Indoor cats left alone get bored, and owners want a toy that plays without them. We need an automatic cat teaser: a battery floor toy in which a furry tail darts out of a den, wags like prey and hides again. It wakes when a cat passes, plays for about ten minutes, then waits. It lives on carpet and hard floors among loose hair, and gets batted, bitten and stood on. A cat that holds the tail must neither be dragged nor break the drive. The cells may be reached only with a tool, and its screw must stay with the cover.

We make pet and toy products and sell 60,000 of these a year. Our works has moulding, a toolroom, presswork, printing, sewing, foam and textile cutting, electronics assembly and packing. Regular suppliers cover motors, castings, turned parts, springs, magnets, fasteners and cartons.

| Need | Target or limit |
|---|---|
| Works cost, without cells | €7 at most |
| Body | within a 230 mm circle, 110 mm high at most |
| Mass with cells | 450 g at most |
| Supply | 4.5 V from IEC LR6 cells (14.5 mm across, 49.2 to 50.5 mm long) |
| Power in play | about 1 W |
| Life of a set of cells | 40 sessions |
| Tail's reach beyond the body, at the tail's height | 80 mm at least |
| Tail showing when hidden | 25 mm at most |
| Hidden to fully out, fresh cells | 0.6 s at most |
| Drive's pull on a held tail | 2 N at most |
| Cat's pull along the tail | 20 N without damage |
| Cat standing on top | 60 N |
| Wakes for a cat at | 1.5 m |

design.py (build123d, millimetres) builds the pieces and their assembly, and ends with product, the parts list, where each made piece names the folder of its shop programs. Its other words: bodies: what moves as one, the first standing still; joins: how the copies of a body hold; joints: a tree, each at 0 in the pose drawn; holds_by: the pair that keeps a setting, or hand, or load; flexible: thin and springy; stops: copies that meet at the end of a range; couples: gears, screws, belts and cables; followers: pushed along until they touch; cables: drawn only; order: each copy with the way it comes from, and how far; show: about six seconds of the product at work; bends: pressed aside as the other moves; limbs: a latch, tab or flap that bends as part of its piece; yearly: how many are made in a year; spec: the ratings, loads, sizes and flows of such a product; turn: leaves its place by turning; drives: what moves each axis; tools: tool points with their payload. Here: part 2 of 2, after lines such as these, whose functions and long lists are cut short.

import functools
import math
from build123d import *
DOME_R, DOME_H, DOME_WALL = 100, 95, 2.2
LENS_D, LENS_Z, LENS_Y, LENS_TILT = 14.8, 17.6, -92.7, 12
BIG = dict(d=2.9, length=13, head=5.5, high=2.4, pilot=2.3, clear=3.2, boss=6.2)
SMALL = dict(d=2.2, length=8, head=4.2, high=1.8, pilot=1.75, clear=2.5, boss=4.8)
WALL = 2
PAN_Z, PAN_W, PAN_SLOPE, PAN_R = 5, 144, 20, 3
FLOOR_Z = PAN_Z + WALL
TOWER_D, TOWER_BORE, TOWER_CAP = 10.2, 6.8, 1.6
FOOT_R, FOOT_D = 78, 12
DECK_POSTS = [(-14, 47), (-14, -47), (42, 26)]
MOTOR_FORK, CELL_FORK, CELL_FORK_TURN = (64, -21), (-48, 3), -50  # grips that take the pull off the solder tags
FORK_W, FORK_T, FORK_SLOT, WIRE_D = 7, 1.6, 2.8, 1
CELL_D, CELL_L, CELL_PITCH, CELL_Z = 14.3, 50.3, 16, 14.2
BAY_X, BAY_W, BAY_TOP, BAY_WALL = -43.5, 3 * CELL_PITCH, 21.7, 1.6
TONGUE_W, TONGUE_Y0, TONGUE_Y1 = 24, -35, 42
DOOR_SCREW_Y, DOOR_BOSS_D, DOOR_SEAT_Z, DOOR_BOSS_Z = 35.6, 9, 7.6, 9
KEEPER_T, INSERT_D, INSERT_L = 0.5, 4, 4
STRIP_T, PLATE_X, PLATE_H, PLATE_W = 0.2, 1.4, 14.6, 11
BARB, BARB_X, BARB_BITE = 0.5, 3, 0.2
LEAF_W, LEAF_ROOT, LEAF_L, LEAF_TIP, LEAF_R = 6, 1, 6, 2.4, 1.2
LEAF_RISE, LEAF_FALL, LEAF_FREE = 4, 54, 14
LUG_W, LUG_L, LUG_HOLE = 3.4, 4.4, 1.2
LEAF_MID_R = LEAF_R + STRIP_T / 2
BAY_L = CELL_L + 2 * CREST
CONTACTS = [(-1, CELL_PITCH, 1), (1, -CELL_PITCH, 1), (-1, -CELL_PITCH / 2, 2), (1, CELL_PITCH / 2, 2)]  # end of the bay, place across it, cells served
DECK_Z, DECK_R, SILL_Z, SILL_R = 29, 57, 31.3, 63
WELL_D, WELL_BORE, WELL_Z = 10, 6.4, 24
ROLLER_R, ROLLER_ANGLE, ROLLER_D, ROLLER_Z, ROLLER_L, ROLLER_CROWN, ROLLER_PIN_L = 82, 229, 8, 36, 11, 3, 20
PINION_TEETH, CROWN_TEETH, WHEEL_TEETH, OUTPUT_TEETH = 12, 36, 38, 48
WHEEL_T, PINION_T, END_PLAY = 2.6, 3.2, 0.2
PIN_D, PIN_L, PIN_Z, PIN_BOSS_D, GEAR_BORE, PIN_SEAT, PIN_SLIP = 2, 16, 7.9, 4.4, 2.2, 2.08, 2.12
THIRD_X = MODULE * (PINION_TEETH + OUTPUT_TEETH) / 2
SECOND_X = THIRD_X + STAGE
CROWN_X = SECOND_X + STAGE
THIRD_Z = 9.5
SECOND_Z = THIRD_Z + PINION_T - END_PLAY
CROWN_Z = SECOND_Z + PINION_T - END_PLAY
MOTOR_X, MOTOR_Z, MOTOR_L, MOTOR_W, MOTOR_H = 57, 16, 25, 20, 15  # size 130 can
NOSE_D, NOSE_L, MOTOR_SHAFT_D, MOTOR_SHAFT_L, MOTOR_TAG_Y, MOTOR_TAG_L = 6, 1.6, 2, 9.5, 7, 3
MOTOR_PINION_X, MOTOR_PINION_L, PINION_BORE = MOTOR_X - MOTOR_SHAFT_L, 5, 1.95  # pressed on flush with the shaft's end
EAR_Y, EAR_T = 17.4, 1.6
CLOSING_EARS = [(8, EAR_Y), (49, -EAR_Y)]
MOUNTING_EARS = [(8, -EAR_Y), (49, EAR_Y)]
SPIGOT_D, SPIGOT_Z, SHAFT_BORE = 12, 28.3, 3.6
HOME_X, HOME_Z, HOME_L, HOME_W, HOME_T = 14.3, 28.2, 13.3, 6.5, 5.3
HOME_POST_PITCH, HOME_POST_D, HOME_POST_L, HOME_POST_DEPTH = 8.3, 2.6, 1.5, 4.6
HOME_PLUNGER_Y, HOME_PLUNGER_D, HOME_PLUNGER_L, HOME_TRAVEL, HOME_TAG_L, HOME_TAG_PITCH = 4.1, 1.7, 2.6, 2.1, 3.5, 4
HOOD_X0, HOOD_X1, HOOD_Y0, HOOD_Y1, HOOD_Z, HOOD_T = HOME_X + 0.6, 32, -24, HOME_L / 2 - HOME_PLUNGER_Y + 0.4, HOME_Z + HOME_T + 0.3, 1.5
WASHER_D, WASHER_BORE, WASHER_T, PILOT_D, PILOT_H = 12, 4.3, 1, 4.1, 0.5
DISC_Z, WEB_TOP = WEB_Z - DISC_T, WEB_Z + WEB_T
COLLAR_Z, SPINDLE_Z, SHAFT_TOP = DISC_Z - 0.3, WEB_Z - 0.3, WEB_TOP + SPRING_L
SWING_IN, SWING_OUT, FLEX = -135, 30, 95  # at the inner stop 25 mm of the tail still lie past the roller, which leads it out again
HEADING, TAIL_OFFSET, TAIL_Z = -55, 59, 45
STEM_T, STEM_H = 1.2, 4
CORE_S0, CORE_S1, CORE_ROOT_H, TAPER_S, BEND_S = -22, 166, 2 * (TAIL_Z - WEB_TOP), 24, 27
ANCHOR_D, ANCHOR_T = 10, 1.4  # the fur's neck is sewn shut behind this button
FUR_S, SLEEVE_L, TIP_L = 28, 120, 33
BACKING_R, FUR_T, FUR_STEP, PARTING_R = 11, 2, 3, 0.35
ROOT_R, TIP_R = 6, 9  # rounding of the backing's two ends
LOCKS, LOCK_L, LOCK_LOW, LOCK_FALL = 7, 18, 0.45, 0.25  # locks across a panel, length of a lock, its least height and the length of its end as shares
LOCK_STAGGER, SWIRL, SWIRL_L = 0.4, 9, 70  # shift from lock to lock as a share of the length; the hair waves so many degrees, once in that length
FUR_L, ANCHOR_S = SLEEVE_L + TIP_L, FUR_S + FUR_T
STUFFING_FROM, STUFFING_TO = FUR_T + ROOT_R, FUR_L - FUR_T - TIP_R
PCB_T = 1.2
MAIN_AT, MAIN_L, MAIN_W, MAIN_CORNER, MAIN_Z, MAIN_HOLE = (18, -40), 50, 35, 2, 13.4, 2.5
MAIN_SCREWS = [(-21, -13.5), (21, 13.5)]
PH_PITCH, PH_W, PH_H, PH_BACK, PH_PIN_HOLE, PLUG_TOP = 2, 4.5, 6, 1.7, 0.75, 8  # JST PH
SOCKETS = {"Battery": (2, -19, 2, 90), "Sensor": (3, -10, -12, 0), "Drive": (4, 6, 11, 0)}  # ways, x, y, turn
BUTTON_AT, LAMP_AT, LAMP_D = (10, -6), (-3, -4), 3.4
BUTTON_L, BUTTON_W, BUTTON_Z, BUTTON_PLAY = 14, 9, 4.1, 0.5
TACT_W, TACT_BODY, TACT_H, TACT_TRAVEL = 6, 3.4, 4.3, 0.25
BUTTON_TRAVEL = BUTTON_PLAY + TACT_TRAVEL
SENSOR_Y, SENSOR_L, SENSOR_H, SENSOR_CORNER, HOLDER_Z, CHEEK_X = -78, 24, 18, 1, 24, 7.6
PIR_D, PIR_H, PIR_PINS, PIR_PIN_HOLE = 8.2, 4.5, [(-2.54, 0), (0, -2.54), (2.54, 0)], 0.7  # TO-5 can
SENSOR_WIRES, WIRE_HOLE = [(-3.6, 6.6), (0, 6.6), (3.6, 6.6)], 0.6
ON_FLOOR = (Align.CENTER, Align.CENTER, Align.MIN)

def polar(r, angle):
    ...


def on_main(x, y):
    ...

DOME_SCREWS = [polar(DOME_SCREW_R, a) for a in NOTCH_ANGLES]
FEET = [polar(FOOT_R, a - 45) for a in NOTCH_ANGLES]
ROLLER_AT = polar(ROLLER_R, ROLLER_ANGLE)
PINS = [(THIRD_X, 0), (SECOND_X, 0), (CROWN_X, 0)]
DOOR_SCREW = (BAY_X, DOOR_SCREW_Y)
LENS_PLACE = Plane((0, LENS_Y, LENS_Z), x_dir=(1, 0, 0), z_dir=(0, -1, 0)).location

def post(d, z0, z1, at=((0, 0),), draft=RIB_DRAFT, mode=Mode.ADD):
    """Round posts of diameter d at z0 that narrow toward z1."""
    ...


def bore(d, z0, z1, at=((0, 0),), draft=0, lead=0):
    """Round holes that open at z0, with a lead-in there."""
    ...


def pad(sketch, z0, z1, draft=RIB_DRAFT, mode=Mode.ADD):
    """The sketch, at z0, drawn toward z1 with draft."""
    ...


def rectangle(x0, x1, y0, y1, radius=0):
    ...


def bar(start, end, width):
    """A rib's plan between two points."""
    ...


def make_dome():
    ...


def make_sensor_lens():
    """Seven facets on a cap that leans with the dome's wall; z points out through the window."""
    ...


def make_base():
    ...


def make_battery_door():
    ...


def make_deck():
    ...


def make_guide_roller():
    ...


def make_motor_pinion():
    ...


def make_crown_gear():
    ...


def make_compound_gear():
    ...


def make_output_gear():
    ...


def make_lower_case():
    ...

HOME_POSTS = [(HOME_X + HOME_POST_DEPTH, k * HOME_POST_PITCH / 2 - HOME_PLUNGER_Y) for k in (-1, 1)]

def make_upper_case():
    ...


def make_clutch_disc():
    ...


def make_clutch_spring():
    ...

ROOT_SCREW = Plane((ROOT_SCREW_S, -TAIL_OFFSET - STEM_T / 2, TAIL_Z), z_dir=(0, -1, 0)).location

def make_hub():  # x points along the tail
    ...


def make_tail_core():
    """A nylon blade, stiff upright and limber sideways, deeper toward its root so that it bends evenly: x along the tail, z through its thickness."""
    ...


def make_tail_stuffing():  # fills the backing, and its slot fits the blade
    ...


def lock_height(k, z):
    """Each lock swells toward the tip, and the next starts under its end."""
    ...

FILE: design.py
def lock_arcs(z, outside):
    """Three points for each arc across a panel, z from the fur's root. Outside, an arc spans each lock; inside, the cloth also rounds each parting."""
    partings = [180 * k / LOCKS + SWIRL * math.sin(math.pi * k / LOCKS) * math.sin(2 * math.pi * z / SWIRL_L) for k in range(LOCKS + 1)]
    radius, bend = BACKING_R + FUR_T * outside, FUR_T + PARTING_R
    crests = [Vector(polar(radius + lock_height(k, z) * (right - left) * LOCKS / 180, (left + right) / 2)) for k, (left, right) in enumerate(zip(partings, partings[1:]))]
    floors = [Vector(polar(radius, angle)) for angle in partings]
    if outside:
        return list(zip(floors, crests, floors[1:]))
    eyes = [Vector(polar(radius + bend, angle)) for angle in partings]
    locks = []
    for crest, left, right in zip(crests, eyes, eyes[1:]):
        way, top = crest.normalized(), crest.length + bend
        centre = way * ((top ** 2 - left.length ** 2) / (2 * (top - left.dot(way))))
        locks.append((left + (centre - left).normalized() * bend, crest, right + (centre - right).normalized() * bend))
    starts, ends = [floors[0], *(lock[2] for lock in locks)], [*(lock[0] for lock in locks), floors[-1]]
    rounds = [(a, eye + (a + b + floor - eye * 3).normalized() * bend, b) for a, b, floor, eye in zip(starts, ends, floors, eyes)]
    return [arc for pair in zip(rounds, locks) for arc in pair] + rounds[-1:]


def fur_section(z, outside, end_r=0, lean=0):
    """A panel's face at z, or so many degrees on round an end, where its locks lie down; closed across the seams."""
    out, forward = polar(1, lean)

    def place(point):
        rise = FUR_T * outside + (point.length - BACKING_R - FUR_T * outside) * out ** 2
        return point.normalized() * (BACKING_R - end_r + (end_r + rise) * out) + Vector(0, 0, z + (end_r + rise) * forward)

    arcs = [Edge.make_three_point_arc(*map(place, arc)) for arc in lock_arcs(z, outside)]
    return Wire([*arcs, Edge.make_line(arcs[-1] @ 1, arcs[0] @ 0)])


def sleeve_sections(outside, past=0):
    """From the neck round the stem to the seam with the tip."""
    shoulder = [fur_section(STUFFING_FROM, outside, ROOT_R, lean) for lean in range(-90, 1, 18)]
    return shoulder + [fur_section(z, outside) for z in range(0, SLEEVE_L + past + 1, FUR_STEP) if z > STUFFING_FROM + 1]


def tip_sections(outside, past=0):
    pile = [fur_section(z, outside) for z in range(SLEEVE_L - past, STUFFING_TO - 1, FUR_STEP)]
    return pile + [fur_section(STUFFING_TO, outside, TIP_R, lean) for lean in range(0, 91, 15)]


# The fur is cut flat in two panels of each colour, sewn inside out along the top and the underside, turned, stuffed and brushed; the seam allowances aren't drawn
def make_tail_sleeve():
    with BuildPart() as panel:
        add(Solid.make_loft(sleeve_sections(True), ruled=True), clean=False)
        add(Solid.make_loft(sleeve_sections(False, FUR_STEP), ruled=True), mode=Mode.SUBTRACT, clean=False)
        Box(STEM_H, STEM_T, 4 * FUR_T, mode=Mode.SUBTRACT)
        post(ANCHOR_D - 1, 0, 0.25, draft=70, mode=Mode.SUBTRACT)  # the neck's thread draws it in
    return panel.part


def make_tail_tip():  # one panel, like the sleeve
    with BuildPart() as panel:
        add(Solid.make_loft(tip_sections(True), ruled=True), clean=False)
        add(Solid.make_loft(tip_sections(False, FUR_STEP), ruled=True), mode=Mode.SUBTRACT, clean=False)
    return panel.part


# ---------------------------------------------------------------- electrics

def plate_width(cells):
    return PLATE_W + (cells - 1) * CELL_PITCH


def leaf_places(cells):
    return [(k - (cells - 1) / 2) * CELL_PITCH for k in range(cells)]


def plate_corners(cells, leaf=0):
    """A contact's outline: x up from the door, barbs on both edges, a solder lug on a terminal, and so much of each leaf laid flat."""
    half = plate_width(cells) / 2
    side = [(PLATE_X, half, 0.5), (BARB_X, half, 0.1), (BARB_X, half + BARB, 0.1), (BARB_X + 1, half + BARB, 0.1), (BARB_X + 3, half, 0.1), (PLATE_H, half, 1)]
    if cells == 1:
        side += [(PLATE_H, LUG_W / 2, 0.2), (PLATE_H + LUG_L, LUG_W / 2, 1)]
    tongue = [(PLATE_X, LEAF_W / 2, 0.2), (LEAF_ROOT - leaf, LEAF_W / 2, 0.1 if leaf else 0)]
    leaves = [(x, y + v, r) for y in leaf_places(cells)[::-1] for x, v, r in tongue + [(x, -v, r) for x, v, r in tongue[::-1]]]
    return [(x, -y, r) for x, y, r in side] + side[::-1] + leaves


LEAF_FOLD = 180 - LEAF_RISE
LUG_HOLE_X = PLATE_H + LUG_L - LUG_W / 2


def rounded(corners):
    with BuildSketch() as outline:
        Polygon(*[c[:2] for c in corners], align=None)
        for x, y, r in corners:
            if r:
                fillet(outline.vertices().sort_by_distance((x, y, 0))[0], r)
    return outline.sketch


def contact(cells):
    with BuildPart() as strip:
        with BuildSketch():
            add(rounded(plate_corners(cells)))
            if cells == 1:
                with Locations((LUG_HOLE_X, 0)):
                    Circle(LUG_HOLE / 2, mode=Mode.SUBTRACT)
        extrude(amount=STRIP_T)
        with BuildSketch(*[Plane.XZ.offset(y) for y in leaf_places(cells)]):
            with BuildLine():
                fold = JernArc((LEAF_ROOT, STRIP_T / 2), (-1, 0), LEAF_MID_R, -LEAF_FOLD)
                ramp = PolarLine(fold @ 1, LEAF_L, LEAF_RISE)
                crest = JernArc(ramp @ 1, ramp % 1, LEAF_MID_R, -LEAF_FALL)
                PolarLine(crest @ 1, LEAF_TIP, LEAF_RISE - LEAF_FALL)
            trace(line_width=STRIP_T)
        extrude(amount=LEAF_W / 2, both=True)
    return strip.part


def make_cell_terminal():
    return contact(1)


def make_cell_bridge():
    return contact(2)


def socket_pins(ways):
    return [((k - (ways - 1) / 2) * PH_PITCH, 0) for k in range(ways)]


def socket_place(name):
    _, x, y, turn = SOCKETS[name]
    return Pos(x, y, PCB_T) * Rot(0, 0, turn)


def make_main_board():
    with BuildPart() as board:
        with BuildSketch():
            RectangleRounded(MAIN_L, MAIN_W, MAIN_CORNER)
        extrude(amount=PCB_T)
        bore(MAIN_HOLE, 0, PCB_T, MAIN_SCREWS)
        for name, (ways, *_) in SOCKETS.items():
            bore(PH_PIN_HOLE, 0, PCB_T, [tuple((socket_place(name) * Pos(p)).position)[:2] for p in socket_pins(ways)])
    return board.part


def make_sensor_board():
    with BuildPart() as board:
        with BuildSketch():
            RectangleRounded(SENSOR_L, SENSOR_H, SENSOR_CORNER)
        extrude(amount=PCB_T)
        bore(PIR_PIN_HOLE, 0, PCB_T, PIR_PINS)
        bore(WIRE_HOLE, 0, PCB_T, SENSOR_WIRES)
    return board.part


def button_outline(grow=0):
    with BuildSketch() as outline:
        SlotOverall(BUTTON_L + 2 * grow, BUTTON_W + 2 * grow)
    return outline.sketch


def make_button_cap():
    with BuildPart() as cap:
        pad(button_outline(), FLOOR_Z, BUTTON_Z, 0)
        fillet(cap.faces().sort_by(Axis.Z)[0].edges(), 0.4)
        pad(button_outline(1.2), FLOOR_Z, FLOOR_Z + 1.2, 0)
        pad(button_outline(-1.4), FLOOR_Z + 1.2, BUTTON_Z + 1.4, 0, Mode.SUBTRACT)
        post(2.6, BUTTON_Z + 1.4, MAIN_Z - TACT_H - BUTTON_PLAY)
    return cap.part


# ---------------------------------------------------------------- bought parts

def make_motor_can():
    with BuildPart() as can:
        with BuildSketch():
            Circle(MOTOR_W / 2)
            Rectangle(MOTOR_H, MOTOR_W, mode=Mode.INTERSECT)
        extrude(amount=-MOTOR_L)
        post(NOSE_D, 0, NOSE_L, draft=0)
        post(10, -MOTOR_L, -MOTOR_L - 2, draft=0)
        for side in (-1, 1):
            pad(bar((-1, side * MOTOR_TAG_Y), (1, side * MOTOR_TAG_Y), 0.3), -MOTOR_L, -MOTOR_L - MOTOR_TAG_L, 0)
        bore(13.4, -1, 2 - MOTOR_L)
        bore(MOTOR_SHAFT_D + 0.06, NOSE_L, -MOTOR_L - 2)
    return can.part


def make_motor_rotor():
    with BuildPart() as rotor:
        post(MOTOR_SHAFT_D, -MOTOR_L - 2, MOTOR_SHAFT_L, draft=0)
        with BuildSketch(Plane.XY.offset(MOTOR_SHAFT_L)):
            with PolarLocations(MOTOR_SHAFT_D / 2, 10):
                Rectangle(0.15, 0.15, rotation=45)
        extrude(amount=-MOTOR_PINION_L - 0.5, mode=Mode.SUBTRACT)
        post(12.6, -4, -16, draft=0)
        post(4, -1.1, 2.1 - MOTOR_L, draft=0)
    return rotor.part


def plunger_axis():
    return Plane((HOME_X, 0, HOME_T / 2), z_dir=(-1, 0, 0))


def make_home_switch():
    back = HOME_X + HOME_W
    with BuildPart() as switch:
        pad(rectangle(HOME_X, back, -HOME_PLUNGER_Y - HOME_L / 2, -HOME_PLUNGER_Y + HOME_L / 2), 0, HOME_T, 0)
        for k in (-1, 0, 1):
            y = k * HOME_TAG_PITCH - HOME_PLUNGER_Y
            pad(bar((back, y), (back + HOME_TAG_L, y), 0.4), HOME_T / 2 - 0.9, HOME_T / 2 + 0.9, 0)
        post(HOME_POST_D, 0, -HOME_POST_L, HOME_POSTS, 0)
        with Locations(plunger_axis()):
            bore(HOME_PLUNGER_D + 0.1, 0, -3 - HOME_TRAVEL)
    return switch.part


def make_home_plunger():
    with BuildPart() as plunger:
        with Locations(plunger_axis()):
            post(HOME_PLUNGER_D, -3, HOME_PLUNGER_L, draft=0)
        fillet(plunger.edges().sort_by(Axis.X)[0], 0.8)
    return plunger.part


def make_tact_switch():
    with BuildPart() as switch:
        Box(TACT_W, TACT_W, TACT_BODY, align=ON_FLOOR)
        with GridLocations(8, 4.5, 2, 2):
            Box(2, 0.8, 0.3, align=ON_FLOOR)
        bore(3.6, TACT_BODY, TACT_BODY - 1.5 - TACT_TRAVEL)
    return switch.part


def make_tact_plunger():
    with BuildPart() as plunger:
        post(3.5, TACT_BODY - 1.5, TACT_H, draft=0)
    return plunger.part


def make_pir_sensor():
    with BuildPart() as pir:
        post(PIR_D + 1, 0, 0.4, draft=0)
        post(PIR_D, 0.4, PIR_H, draft=0)
        pad(rectangle(-2, 2, -1.5, 1.5), PIR_H, PIR_H - 0.3, 0, Mode.SUBTRACT)
        post(0.45, 0, -2.5, PIR_PINS, 0)
    return pir.part


def ph_outline(ways, inset):
    half = (ways * PH_PITCH + 1.9) / 2 - inset
    return rectangle(-half, half, PH_BACK - PH_W + inset, PH_BACK - inset)


def make_socket(ways):
    with BuildPart() as socket:
        pad(ph_outline(ways, 0), 0, PH_H, 0)
        pad(ph_outline(ways, 0.5), PH_H, 1.5, 0, Mode.SUBTRACT)
        pad(bar((0, PH_BACK - 1), (0, PH_BACK), 1.1), PH_H, 1.5, 0, Mode.SUBTRACT)  # keyway
        post(0.5, 0, -3.4, socket_pins(ways), 0)
    return socket.part


def make_plug(ways):
    with BuildPart() as plug:
        pad(ph_outline(ways, 0.49), 1.5, PH_H, 0)
        pad(bar((0, PH_BACK - 1), (0, PH_BACK), 1), 1.5, PH_H, 0)  # key
        pad(ph_outline(ways, 0), PH_H, PLUG_TOP, 0)
    return plug.part


def make_cell():
    with BuildPart() as cell:
        post(CELL_D, 0, CELL_L - 1.2, draft=0)
        chamfer(cell.edges().filter_by(GeomType.CIRCLE), 0.4)
        post(5.1, CELL_L - 1.2, CELL_L, draft=0)
    return cell.part


def pan_screw(d, length, head, high, point, **_):
    with BuildPart() as screw:
        post(head, 0, high, draft=0)
        fillet(screw.edges().sort_by(Axis.Z)[-1], 0.45 * high)
        post(d, 0, point - length, draft=0)
        post(d, point - length, -length, draft=math.degrees(math.atan(0.4 * d / point)) if point > 1 else 45)
        for turn in (0, 90):  # cross recess
            with Locations((0, 0, high)):
                Box(0.5 * head, 0.12 * head, high, rotation=(0, 0, turn), mode=Mode.SUBTRACT)
    return screw.part


def ring(outer, inner, height):
    with BuildPart() as part:
        post(outer, 0, height, draft=0)
        bore(inner, 0, height)
    return part.part


def make_pin(length):
    with BuildPart() as pin:
        post(PIN_D, 0, length, draft=0)
        chamfer(pin.edges().filter_by(GeomType.CIRCLE), 0.2)
    return pin.part


def make_foot():
    with BuildPart() as foot:
        post(FOOT_D, 0, -PAN_Z, draft=11)
    return foot.part


def make_insert():
    with BuildPart() as insert:
        post(INSERT_D, 0, -INSERT_L, draft=0)
        bore(3, 0, -INSERT_L)
    return insert.part


# ---------------------------------------------------------------- places

HUB = Rot(0, 0, HEADING)
TAIL = HUB * Pos(0, -TAIL_OFFSET, TAIL_Z)
BLADE = TAIL * Rot(90, 0, 0)
FUR = TAIL * Pos(FUR_S, 0, 0) * Rot(0, 90, 0)
MOTOR = Pos(MOTOR_X, 0, MOTOR_Z) * Rot(0, -90, 0)
MAIN = Pos(*MAIN_AT, MAIN_Z)
TACT = MAIN * Pos(BUTTON_AT) * Rot(180, 0, 0)
SENSOR = Plane((0, SENSOR_Y, LENS_Z), x_dir=(1, 0, 0), z_dir=(0, -1, 0)).location
FLIP = Rot(180, 0, 0)


def contact_place(side, across, cells):
    return Plane((BAY_X + across, side * BAY_L / 2, BAY_TOP - PLATE_H), x_dir=(0, 0, 1), z_dir=(0, -side, 0)).location


def cell_place(k):
    """The outer cells point their plus to the front, the middle one to the rear."""
    way = 1 if k == 0 else -1
    return Pos(BAY_X + k * CELL_PITCH, -way * CELL_L / 2, CELL_Z) * Rot(-90 * way, 0, 0)


if __name__ == "__main__":
    big_screw, small_screw = pan_screw(**BIG, point=2.3), pan_screw(**SMALL, point=1.8)
    compound_gear, gear_pin, foot, cell = make_compound_gear(), make_pin(PIN_L), make_foot(), make_cell()
    terminal, bridge, sleeve, tip = make_cell_terminal(), make_cell_bridge(), make_tail_sleeve(), make_tail_tip()
    assembly = Compound(children=[
        Location() * make_base(),  # Base-1
        Location() * make_dome(),  # Dome-1
        Location() * make_deck(),  # Deck-1
        LENS_PLACE * make_sensor_lens(),  # Sensor lens-1
        Location() * make_battery_door(),  # Battery door-1
        Pos(*DOOR_SCREW, DOOR_SEAT_Z) * FLIP * pan_screw(3, 6, 5.6, 2.4, 0.35),  # Door screw-1
        Pos(*DOOR_SCREW, DOOR_BOSS_Z) * ring(6, 3, KEEPER_T),  # Screw keeper-1
        Pos(*DOOR_SCREW, DOOR_BOSS_Z + KEEPER_T) * FLIP * make_insert(),  # Door insert-1
        *[Pos(x, y, PAN_Z) * foot for x, y in FEET],  # Foot
        *[contact_place(*c) * terminal for c in CONTACTS[:2]],  # Cell terminal
        *[contact_place(*c) * bridge for c in CONTACTS[2:]],  # Cell bridge
        *[cell_place(k) * cell for k in (1, 0, -1)],  # Cell
        Location() * make_lower_case(),  # Lower case-1
        Location() * make_upper_case(),  # Upper case-1
        MOTOR * make_motor_can(),  # Motor can-1
        MOTOR * make_motor_rotor(),  # Motor rotor-1
        Pos(MOTOR_PINION_X + MOTOR_PINION_L, 0, MOTOR_Z) * Rot(0, -90, 0) * make_motor_pinion(),  # Motor pinion-1
        *[Pos(x, y, PIN_Z) * gear_pin for x, y in PINS],  # Gear pin
        Pos(CROWN_X, 0, CROWN_Z) * make_crown_gear(),  # Crown gear-1
        Pos(SECOND_X, 0, SECOND_Z) * compound_gear,  # Compound gear-1
        Pos(THIRD_X, 0, THIRD_Z) * compound_gear,  # Compound gear-2
        HUB * make_output_gear(),  # Output gear-1
        Pos(0, 0, HOME_Z) * make_home_switch(),  # Home switch-1
        Pos(0, 0, HOME_Z) * make_home_plunger(),  # Home plunger-1
        HUB * make_hub(),  # Hub-1
        HUB * Pos(0, 0, DISC_Z) * make_clutch_disc(),  # Clutch disc-1
        Pos(0, 0, WEB_TOP) * make_clutch_spring(),  # Clutch spring-1
        Pos(0, 0, SHAFT_TOP) * ring(WASHER_D, WASHER_BORE, WASHER_T),  # Clutch washer-1
        Pos(*ROLLER_AT, SILL_Z - 1) * make_pin(ROLLER_PIN_L),  # Roller pin-1
        Pos(*ROLLER_AT, ROLLER_Z) * make_guide_roller(),  # Guide roller-1
        BLADE * make_tail_core(),  # Tail core-1
        FUR * Pos(0, 0, STUFFING_FROM) * make_tail_stuffing(),  # Tail stuffing-1
        *[FUR * Rot(0, 0, turn) * sleeve for turn in (180, 0)],  # Tail sleeve
        *[FUR * Rot(0, 0, turn) * tip for turn in (180, 0)],  # Tail tip
        MAIN * make_main_board(),  # Main board-1
        MAIN * socket_place("Battery") * make_socket(2),  # Battery socket-1
        MAIN * socket_place("Sensor") * make_socket(3),  # Sensor socket-1
        MAIN * socket_place("Drive") * make_socket(4),  # Drive socket-1
        MAIN * socket_place("Battery") * make_plug(2),  # Battery plug-1
        MAIN * socket_place("Sensor") * make_plug(3),  # Sensor plug-1
        MAIN * socket_place("Drive") * make_plug(4),  # Drive plug-1
        TACT * make_tact_switch(),  # Tact switch-1
        TACT * make_tact_plunger(),  # Tact plunger-1
        Pos(on_main(*BUTTON_AT)) * make_button_cap(),  # Button cap-1
        SENSOR * make_sensor_board(),  # Sensor board-1
        SENSOR * Pos(0, 0, PCB_T) * make_pir_sensor(),  # Motion sensor-1
        *[Pos(x, y, SILL_Z - WALL - TOWER_CAP) * FLIP * big_screw for x, y in DOME_SCREWS],  # Big screw
        *[Pos(x, y, WELL_Z + TOWER_CAP) * big_screw for x, y in DECK_POSTS],  # Big screw
        Pos(0, 0, SHAFT_TOP + WASHER_T) * big_screw,  # Big screw-8
        *[Pos(x, y, MOTOR_Z + EAR_T) * small_screw for x, y in CLOSING_EARS],  # Small screw
        *[Pos(x, y, MOTOR_Z) * small_screw for x, y in MOUNTING_EARS],  # Small screw
        *[MAIN * Pos(x, y, PCB_T) * small_screw for x, y in MAIN_SCREWS],  # Small screw
        HUB * ROOT_SCREW * small_screw,  # Small screw-7
    ])


def made(material, finish, name, **more):
    return {"folder": name.lower().replace(" ", "_"), "material": material, "finish": finish, **more}


def copies(name, first, last):
    return [f"{name}-{k}" for k in range(first, last + 1)]


def put(way, travel, *names):
    return {"put": list(names), "from": list(way), "travel": travel}


def hinge(name, at, axis=(0, 0, 1)):
    return {"name": name, "type": "hinge", "on": "frame", "moves": name, "at": list(at), "axis": list(axis)}


def wire(colour, start, plug, pin, *between):
    """A 26 AWG lead from a solder tag, by (point, direction) pairs, over and down into its pin of a plug."""
    end = (MAIN * socket_place(plug) * Pos(*socket_pins(SOCKETS[plug][0])[pin - 1], PLUG_TOP)).position
    way = end - Vector(between[-1][0])
    way = Vector(way.X, way.Y, 0).normalized()
    crest = end - way * WIRE_BEND + Vector(0, 0, WIRE_BEND)
    return {"d": WIRE_D, "finish": f"{colour} plastic", "through": [["frame", list(p), list(d)] for p, d in (start, *between, (crest, way), (end, DOWN))]}


UP, DOWN, FRONT, REAR, LEFT, RIGHT = (0, 0, 1), (0, 0, -1), (0, -1, 0), (0, 1, 0), (-1, 0, 0), (1, 0, 0)
ALONG, OUTWARD, INWARD = ((*polar(1, HEADING + turn), 0) for turn in (0, -90, 90))
WIRE_BEND = 3.6
LUG_Z, TAG_X = BAY_TOP - PLATE_H + LUG_HOLE_X, MOTOR_X + MOTOR_L + MOTOR_TAG_L
HOME_TAG_X, HOME_TAG_Z = HOME_X + HOME_W + HOME_TAG_L, HOME_Z + HOME_T / 2
WHITE, NATURAL, GEARBOX = "#f4f4f6 plastic", "#f1ede2 plastic", "#e8b820 plastic"
MOTOR_NAME = "brushed DC motor, 130 size, knurled shaft, 4.5 V 9000 rpm, 0.2 A running, 1 A and 2.5 mN m stalled"
HOME_NAME = "sealed long-stroke snap switch 13.3 x 6.5 x 5.3 with two posts, 30 V 0.1 A, 0.75 N"
TACT_NAME = "tact switch 6 x 6 x 4.3, 12 V 50 mA, 1.6 N"
PANELS = [*copies("Tail sleeve", 1, 2), *copies("Tail tip", 1, 2)]
BRUSH = ["Tail stuffing-1", *PANELS]
SPRINGY = ("Tail core", "Cell terminal", "Cell bridge")
MADE = {
    "Base": ("ABS", WHITE), "Dome": ("ABS", "#f8f8fa plastic"), "Deck": ("ABS", WHITE), "Battery door": ("ABS", WHITE), "Button cap": ("ABS", "grey plastic"),
    "Sensor lens": ("HDPE", "#a39a92 plastic"), "Lower case": ("ABS", GEARBOX), "Upper case": ("ABS", GEARBOX),
    "Motor pinion": ("acetal (POM)", NATURAL), "Crown gear": ("acetal (POM)", NATURAL), "Compound gear": ("acetal (POM)", NATURAL), "Output gear": ("acetal (POM)", NATURAL),
    "Hub": ("acetal (POM)", WHITE), "Clutch disc": ("PA6", NATURAL), "Clutch spring": ("spring steel", "nickel"), "Guide roller": ("acetal (POM)", WHITE),
    "Tail core": ("PA6", NATURAL), "Tail stuffing": ("foam", "white foam"),
    "Tail sleeve": ("fabric", "#d98c2f fabric"), "Tail tip": ("fabric", "#f6f0ea fabric"),
    "Cell terminal": ("spring steel", "nickel"), "Cell bridge": ("spring steel", "nickel"), "Main board": ("FR4", "green plastic"), "Sensor board": ("FR4", "green plastic"),
}

product = {
    "name": "Fox Den automatic cat teaser",
    "yearly": 60000,
    "pieces": {
        **{name: made(*words, name, **({"flexible": True} if name in SPRINGY else {})) for name, words in MADE.items()},
        "Motor can": {"bought": MOTOR_NAME, "finish": "zinc steel", "material": "steel", "grams": 11},
        "Motor rotor": {"bought": MOTOR_NAME, "finish": "steel", "material": "steel", "grams": 6},
        "Home switch": {"bought": HOME_NAME, "finish": "black plastic", "material": "PBT-GF30", "grams": 0.7},
        "Home plunger": {"bought": HOME_NAME, "finish": "red plastic", "material": "acetal (POM)", "grams": 0.02},
        "Tact switch": {"bought": TACT_NAME, "finish": "black plastic", "material": "PA6", "grams": 0.25},
        "Tact plunger": {"bought": TACT_NAME, "finish": "black plastic", "material": "PA6", "grams": 0.03},
        "Motion sensor": {"bought": "AS312 digital passive infrared sensor, TO-5, 3 V 15 uA", "finish": "nickel", "material": "steel", "grams": 0.8},
        **{f"{name} socket": {"bought": f"JST B{ways}B-PH-K socket, 2 A", "finish": NATURAL, "material": "PA6", "grams": 0.2} for name, (ways, *_) in SOCKETS.items()},
        **{f"{name} plug": {"bought": f"JST PHR-{ways} plug, 2 A", "finish": NATURAL, "material": "PA6", "grams": 0.2} for name, (ways, *_) in SOCKETS.items()},
        "Cell": {"bought": "CELL AA"},
        "Gear pin": {"bought": f"ISO2338 {PIN_D}x{PIN_L}"},
        "Roller pin": {"bought": f"ISO2338 {PIN_D}x{ROLLER_PIN_L}"},
        "Foot": {"bought": f"FOOT {FOOT_D}x{PAN_Z}"},
        "Big screw": {"bought": f"TAPPING {BIG['d']}x{BIG['length']}"},
        "Small screw": {"bought": f"TAPPING {SMALL['d']}x{SMALL['length']}"},
        "Door screw": {"bought": "ISO7045 M3x6"},
        "Door insert": {"bought": "INSERT M3x4"},
        "Screw keeper": {"bought": "nylon retaining washer for M3, 6 x 0.5", "finish": NATURAL, "material": "PA6", "grams": 0.02},
        "Clutch washer": {"bought": "DIN 9021 large washer 4.3 x 12 x 1", "finish": "zinc steel", "material": "steel", "grams": 0.8},
    },
    "bodies": {
        "frame": ["Base-1"],
        "hub": ["Output gear-1", "Hub-1", "Clutch disc-1", "Clutch spring-1", "Clutch washer-1", "Big screw-8", "Small screw-7", "Tail core-1", *BRUSH],
        "third gear": ["Compound gear-2"],
        "second gear": ["Compound gear-1"],
        "crown gear": ["Crown gear-1"],
        "rotor": ["Motor rotor-1", "Motor pinion-1"],
        "roller": ["Guide roller-1"],
        "home plunger": ["Home plunger-1"],
        "button": ["Button cap-1"],
        "tact plunger": ["Tact plunger-1"],
    },
    "joins": [
        ["Door insert-1", "Base-1", "press"],  # knurled, and melted in with a hot tip
        *[[foot, "Base-1", "glue"] for foot in copies("Foot", 1, 4)],
        ["Motor pinion-1", "Motor rotor-1", "press"],
        *[[f"{name} socket-1", "Main board-1", "solder"] for name in SOCKETS],
        *[[f"{name} plug-1", f"{name} socket-1", "press"] for name in SOCKETS],  # held by a friction lock, and pulled out by hand
        ["Tact switch-1", "Main board-1", "solder"],
        ["Motion sensor-1", "Sensor board-1", "solder"],
        ["Sensor lens-1", "Dome-1", "press"],
        ["Tail core-1", "Tail stuffing-1", "glue"],
        *[[panel, "Tail stuffing-1", "glue"] for panel in PANELS],
        *[[f"{name}-1", f"{name}-2", "sew"] for name in ("Tail sleeve", "Tail tip")],
        *[[f"Tail tip-{k}", f"Tail sleeve-{k}", "sew"] for k in (1, 2)],
    ],
    "joints": [
        {"name": "swing", "type": "hinge", "on": "frame", "moves": "hub", "at": [0, 0, SPIGOT_Z], "axis": list(UP), "range": [SWING_IN, SWING_OUT]},
        hinge("third gear", (THIRD_X, 0, THIRD_Z + PINION_T)),
        hinge("second gear", (SECOND_X, 0, SECOND_Z + PINION_T)),
        hinge("crown gear", (CROWN_X, 0, CROWN_Z + PINION_T)),
        hinge("rotor", (MOTOR_X, 0, MOTOR_Z), (1, 0, 0)),
        hinge("roller", (*ROLLER_AT, ROLLER_Z + ROLLER_L / 2)),
        {"name": "home plunger", "type": "slide", "on": "frame", "moves": "home plunger", "at": [HOME_X, 0, HOME_TAG_Z], "axis": list(RIGHT), "range": [0, HOME_TRAVEL]},
        {"name": "button", "type": "slide", "on": "frame", "moves": "button", "at": [*on_main(*BUTTON_AT), FLOOR_Z], "axis": list(UP), "range": [0, BUTTON_TRAVEL], "holds_by": "hand"},
        {"name": "tact plunger", "type": "slide", "on": "frame", "moves": "tact plunger", "at": [*on_main(*BUTTON_AT), MAIN_Z - TACT_BODY], "axis": list(UP), "range": [0, TACT_TRAVEL]},
    ],

    "limbs": [{"name": "tail flex", "of": "Tail core-1", "box": [[BEND_S, -ANCHOR_D, -ANCHOR_D], [CORE_S1 + 1, ANCHOR_D, ANCHOR_D]],
               "at": list((TAIL * Pos(BEND_S, 0, 0)).position), "axis": list(UP), "range": [0, FLEX], "with": BRUSH}],
    "stops": [
        {"joint": "swing", "at": SWING_IN, "between": ["Hub-1", "Deck-1"]},
        {"joint": "swing", "at": SWING_OUT, "between": ["Hub-1", "Deck-1"]},
        {"joint": "button", "at": 0, "between": ["Button cap-1", "Base-1"]},
    ],
    "couples": [
        {"follows": "third gear", "drive": "swing", "ratio": -OUTPUT_TEETH / PINION_TEETH, "between": ["Compound gear-2", "Output gear-1"]},
        {"follows": "second gear", "drive": "third gear", "ratio": -WHEEL_TEETH / PINION_TEETH, "between": ["Compound gear-1", "Compound gear-2"]},
        {"follows": "crown gear", "drive": "second gear", "ratio": -WHEEL_TEETH / PINION_TEETH, "between": ["Crown gear-1", "Compound gear-1"]},
        {"follows": "rotor", "drive": "crown gear", "ratio": -CROWN_TEETH / PINION_TEETH, "between": ["Motor pinion-1", "Crown gear-1"]},
    ],
    "followers": [
        {"joint": "tail flex", "between": ["Tail stuffing-1", "Guide roller-1"], "toward": -1},  # through the fur
        {"joint": "home plunger", "between": ["Home plunger-1", "Hub-1"], "toward": -1},
        {"joint": "tact plunger", "between": ["Tact plunger-1", "Button cap-1"], "toward": -1},
    ],
    # The roller, the slot's edges and the sill brush the hair flat; the stuffing clears slot and sill
    "bends": [[panel, guide] for panel in PANELS for guide in ("Guide roller-1", "Dome-1", "Deck-1")],
    # The clutch limits the peak to 0.07 of the 0.18 N m at stall. The speed is that without load, 9000 rpm / 120; at the rated torque it is 375
    "drives": [{"joint": "swing", "by": ["Motor can-1", "Motor rotor-1"], "rated": 0.03, "peak": 0.07, "speed": 450, "brake": False}],
    "tools": [{"on": "Tail tip-1", "at": list((FUR * Pos(0, 0, FUR_L)).position), "payload_kg": 0}],
    # Rails: VBAT 4.5 V, 1 A at stall, from three AA cells by the battery plug, fuse F1 and polarity switch Q1; VCC, 5 mA, from VBAT through R1; +3V0, 20 uA, from regulator U2.
    # Motor: H-bridge Q3 to Q6 (4 A) on VBAT, by pins 3 and 4 of the drive plug; it brakes by shorting the motor.
    # Stall: controller U1 reads the motor's current at shunt R11, and opens the bridge after 0.3 s over 0.45 A; behind that, F1 holds 0.35 A and trips at 0.7.
    # Start: inward from the outer stop, U1 holds the motor to 0.2 A until the home switch lets go, and opens the bridge if that takes over 1 s.
    # Home switch: an input of U1, by pins 1 and 2 of the drive plug. It brakes the motor before either stop; found pressed after a paw's blow, it is backed off at a crawl.
    # Motion sensor: +3V0, signal to U1 and ground, by the sensor plug.
    # Button SW1 and lamp D1 sit under the main board; the button, the session timer or a stall stops the drive by opening the bridge.
    "cables": [
        wire("red", ((BAY_X + CELL_PITCH, -BAY_L / 2, LUG_Z), FRONT), "Battery", 1, ((-19, -37.5, LUG_Z), (1, -0.3, 0))),
        wire("black", ((BAY_X - CELL_PITCH, BAY_L / 2, LUG_Z), FRONT), "Battery", 2, ((*CELL_FORK, LUG_Z), (*polar(1, CELL_FORK_TURN), 0)), ((-15, -31, LUG_Z), (1, -0.7, 0))),
        *[wire("blue", ((HOME_TAG_X, y, HOME_TAG_Z), RIGHT), "Drive", pin, ((x, y - 4.5, HOME_TAG_Z), FRONT), ((x - 2, HOOD_Y0 + 5.5, DECK_Z - 1.4), (-0.3, -1, -1)))
          for pin, x, y in ((1, HOME_TAG_X + 3.5, -HOME_PLUNGER_Y - HOME_TAG_PITCH), (2, HOME_TAG_X + 5.5, -HOME_PLUNGER_Y))],
        wire("black", ((TAG_X, MOTOR_TAG_Y, MOTOR_Z), (1, -1.5, 0)), "Drive", 3, ((TAG_X + 1.8, -2, MOTOR_Z), FRONT), ((82, -18.2, MOTOR_Z - 1), (-1, -0.5, 0)),
             ((*MOTOR_FORK, MOTOR_Z - 2), LEFT), ((48, -29, 19), (-1, -0.6, 0.5)), ((35, -35, 24.5), (-1, 0.2, 0.1))),
        wire("red", ((TAG_X, -MOTOR_TAG_Y, MOTOR_Z), FRONT), "Drive", 4, ((84.3, -13, MOTOR_Z), (-0.4, -1, 0)), ((78, -17.3, MOTOR_Z), (-1, -0.3, 0)),
             ((*MOTOR_FORK, MOTOR_Z - 0.8), LEFT), ((44, -27, 22), (-1, -0.3, 0.4))),
        *[wire(colour, ((x, SENSOR_Y, LENS_Z + y), REAR), "Sensor", pin + 1, ((x / 2 + 5, -66, LENS_Z + y), (0.3, 1, 0)))
          for pin, (colour, (x, y)) in enumerate(zip(("black", "yellow", "red"), SENSOR_WIRES))],
    ],
    "order": [
        {"put": ["Base-1"]},
        put(DOWN, 15, "Door insert-1"),
        put(DOWN, 22, *copies("Cell terminal", 1, 2), *copies("Cell bridge", 1, 2)),
        {"group": "motor", "steps": [{"put": ["Motor can-1", "Motor rotor-1"]}, put(LEFT, 12, "Motor pinion-1")]},
        {"group": "gearbox", "steps": [
            {"put": ["Lower case-1"]},
            put(UP, 15, *copies("Gear pin", 1, 3)),
            put(UP, 20, "Output gear-1"),
            put(UP, 20, "Compound gear-2"),
            put(UP, 20, "Compound gear-1"),
            put(UP, 20, "@motor"),
            put(UP, 20, "Crown gear-1"),  # teeth, pins, journals and the crown's back get silicone grease before the case is shut
            put(UP, 40, "Upper case-1"),
            put(UP, 15, *copies("Small screw", 1, 2)),
            put(UP, 15, "Home switch-1", "Home plunger-1")]},
        put(UP, 30, "@gearbox"),
        put(UP, 20, *copies("Small screw", 3, 4)),
        put(UP, 25, "Button cap-1"),
        {"group": "controller", "steps": [{"put": ["Main board-1"]}, put(UP, 10, *[f"{name} socket-1" for name in SOCKETS]), put(DOWN, 10, "Tact switch-1", "Tact plunger-1")]},
        put(UP, 25, "@controller"),
        put(UP, 20, *copies("Small screw", 5, 6)),
        {"group": "sensor", "steps": [{"put": ["Sensor board-1"]}, put(FRONT, 10, "Motion sensor-1")]},
        put(UP, 25, "@sensor"),
        put(UP, 15, *[f"{name} plug-1" for name in SOCKETS]),
        put(UP, 35, "Deck-1"),
        put(UP, 25, *copies("Big screw", 5, 7)),
        put(UP, 15, "Roller pin-1"),
        put(UP, 20, "Guide roller-1"),
        put(UP, 25, "Clutch disc-1"),
        {"group": "brush", "steps": [
            {"put": ["Tail core-1"]},
            put(ALONG, 140, "Tail stuffing-1"),
            *[put(way, 25, f"{name}-{k}") for name in ("Tail sleeve", "Tail tip") for k, way in ((1, OUTWARD), (2, INWARD))]]},
        {"group": "arm", "steps": [{"put": ["Hub-1"]}, put(UP, 25, "@brush"), put(OUTWARD, 15, "Small screw-7")]},
        put(UP, 30, "@arm"),
        put(UP, 15, "Clutch spring-1"),
        put(UP, 10, "Clutch washer-1"),
        put(UP, 20, "Big screw-8"),  # against a key in the shaft's foot
        {"group": "shell", "steps": [{"put": ["Dome-1"]}, put(REAR, 15, "Sensor lens-1")]},
        put(UP, 60, "@shell"),  # the tail is threaded through the slot as the dome comes down; a worn tail is changed with the dome off
        put(DOWN, 40, *copies("Big screw", 1, 4)),
        put(DOWN, 10, *copies("Foot", 1, 4)),
        put(DOWN, 25, *copies("Cell", 1, 3)),
        {"group": "door", "steps": [{"put": ["Battery door-1"]}, put(UP, 10, "Screw keeper-1")]},
        {"put": ["@door"], "turn": {"at": [BAY_X, TONGUE_Y0, PAN_Z], "axis": [1, 0, 0], "angle": -40}, "from": [0, *polar(1, -40)], "travel": 15},
        put(DOWN, 15, "Door screw-1"),
    ],
    # A session ends with the tail out, so that the nylon blade isn't left bent
    "show": [
        {"move": {"button": BUTTON_TRAVEL}, "seconds": 0.2},
        {"move": {"button": 0}, "light": True, "seconds": 0.2},
        {"move": {"swing": SWING_OUT - 5}, "seconds": 0.5},
        {"move": {"swing": -30}, "seconds": 0.6},
        {"move": {"swing": SWING_OUT - 8}, "seconds": 0.6},
        {"move": {"swing": SWING_IN + 3}, "seconds": 1.4},
        {"move": {"swing": -85}, "seconds": 0.5},
        {"move": {"swing": SWING_IN + 5}, "seconds": 0.5},
        {"move": {"swing": SWING_OUT - 5}, "seconds": 1.1},
        {"move": {"swing": -20}, "seconds": 0.5},
        {"move": {"swing": 0}, "seconds": 0.3},
    ],
    "spec": {"size": [190, None, DOME_H], "grams": 445, "volts": 4.5, "watts": 1,
             "loads": [{"on": "Dome-1", "newtons": 60, "way": list(DOWN), "at": [0, 0, DOME_H]}, {"joint": "swing", "newton_metres": 0.07}]},
}
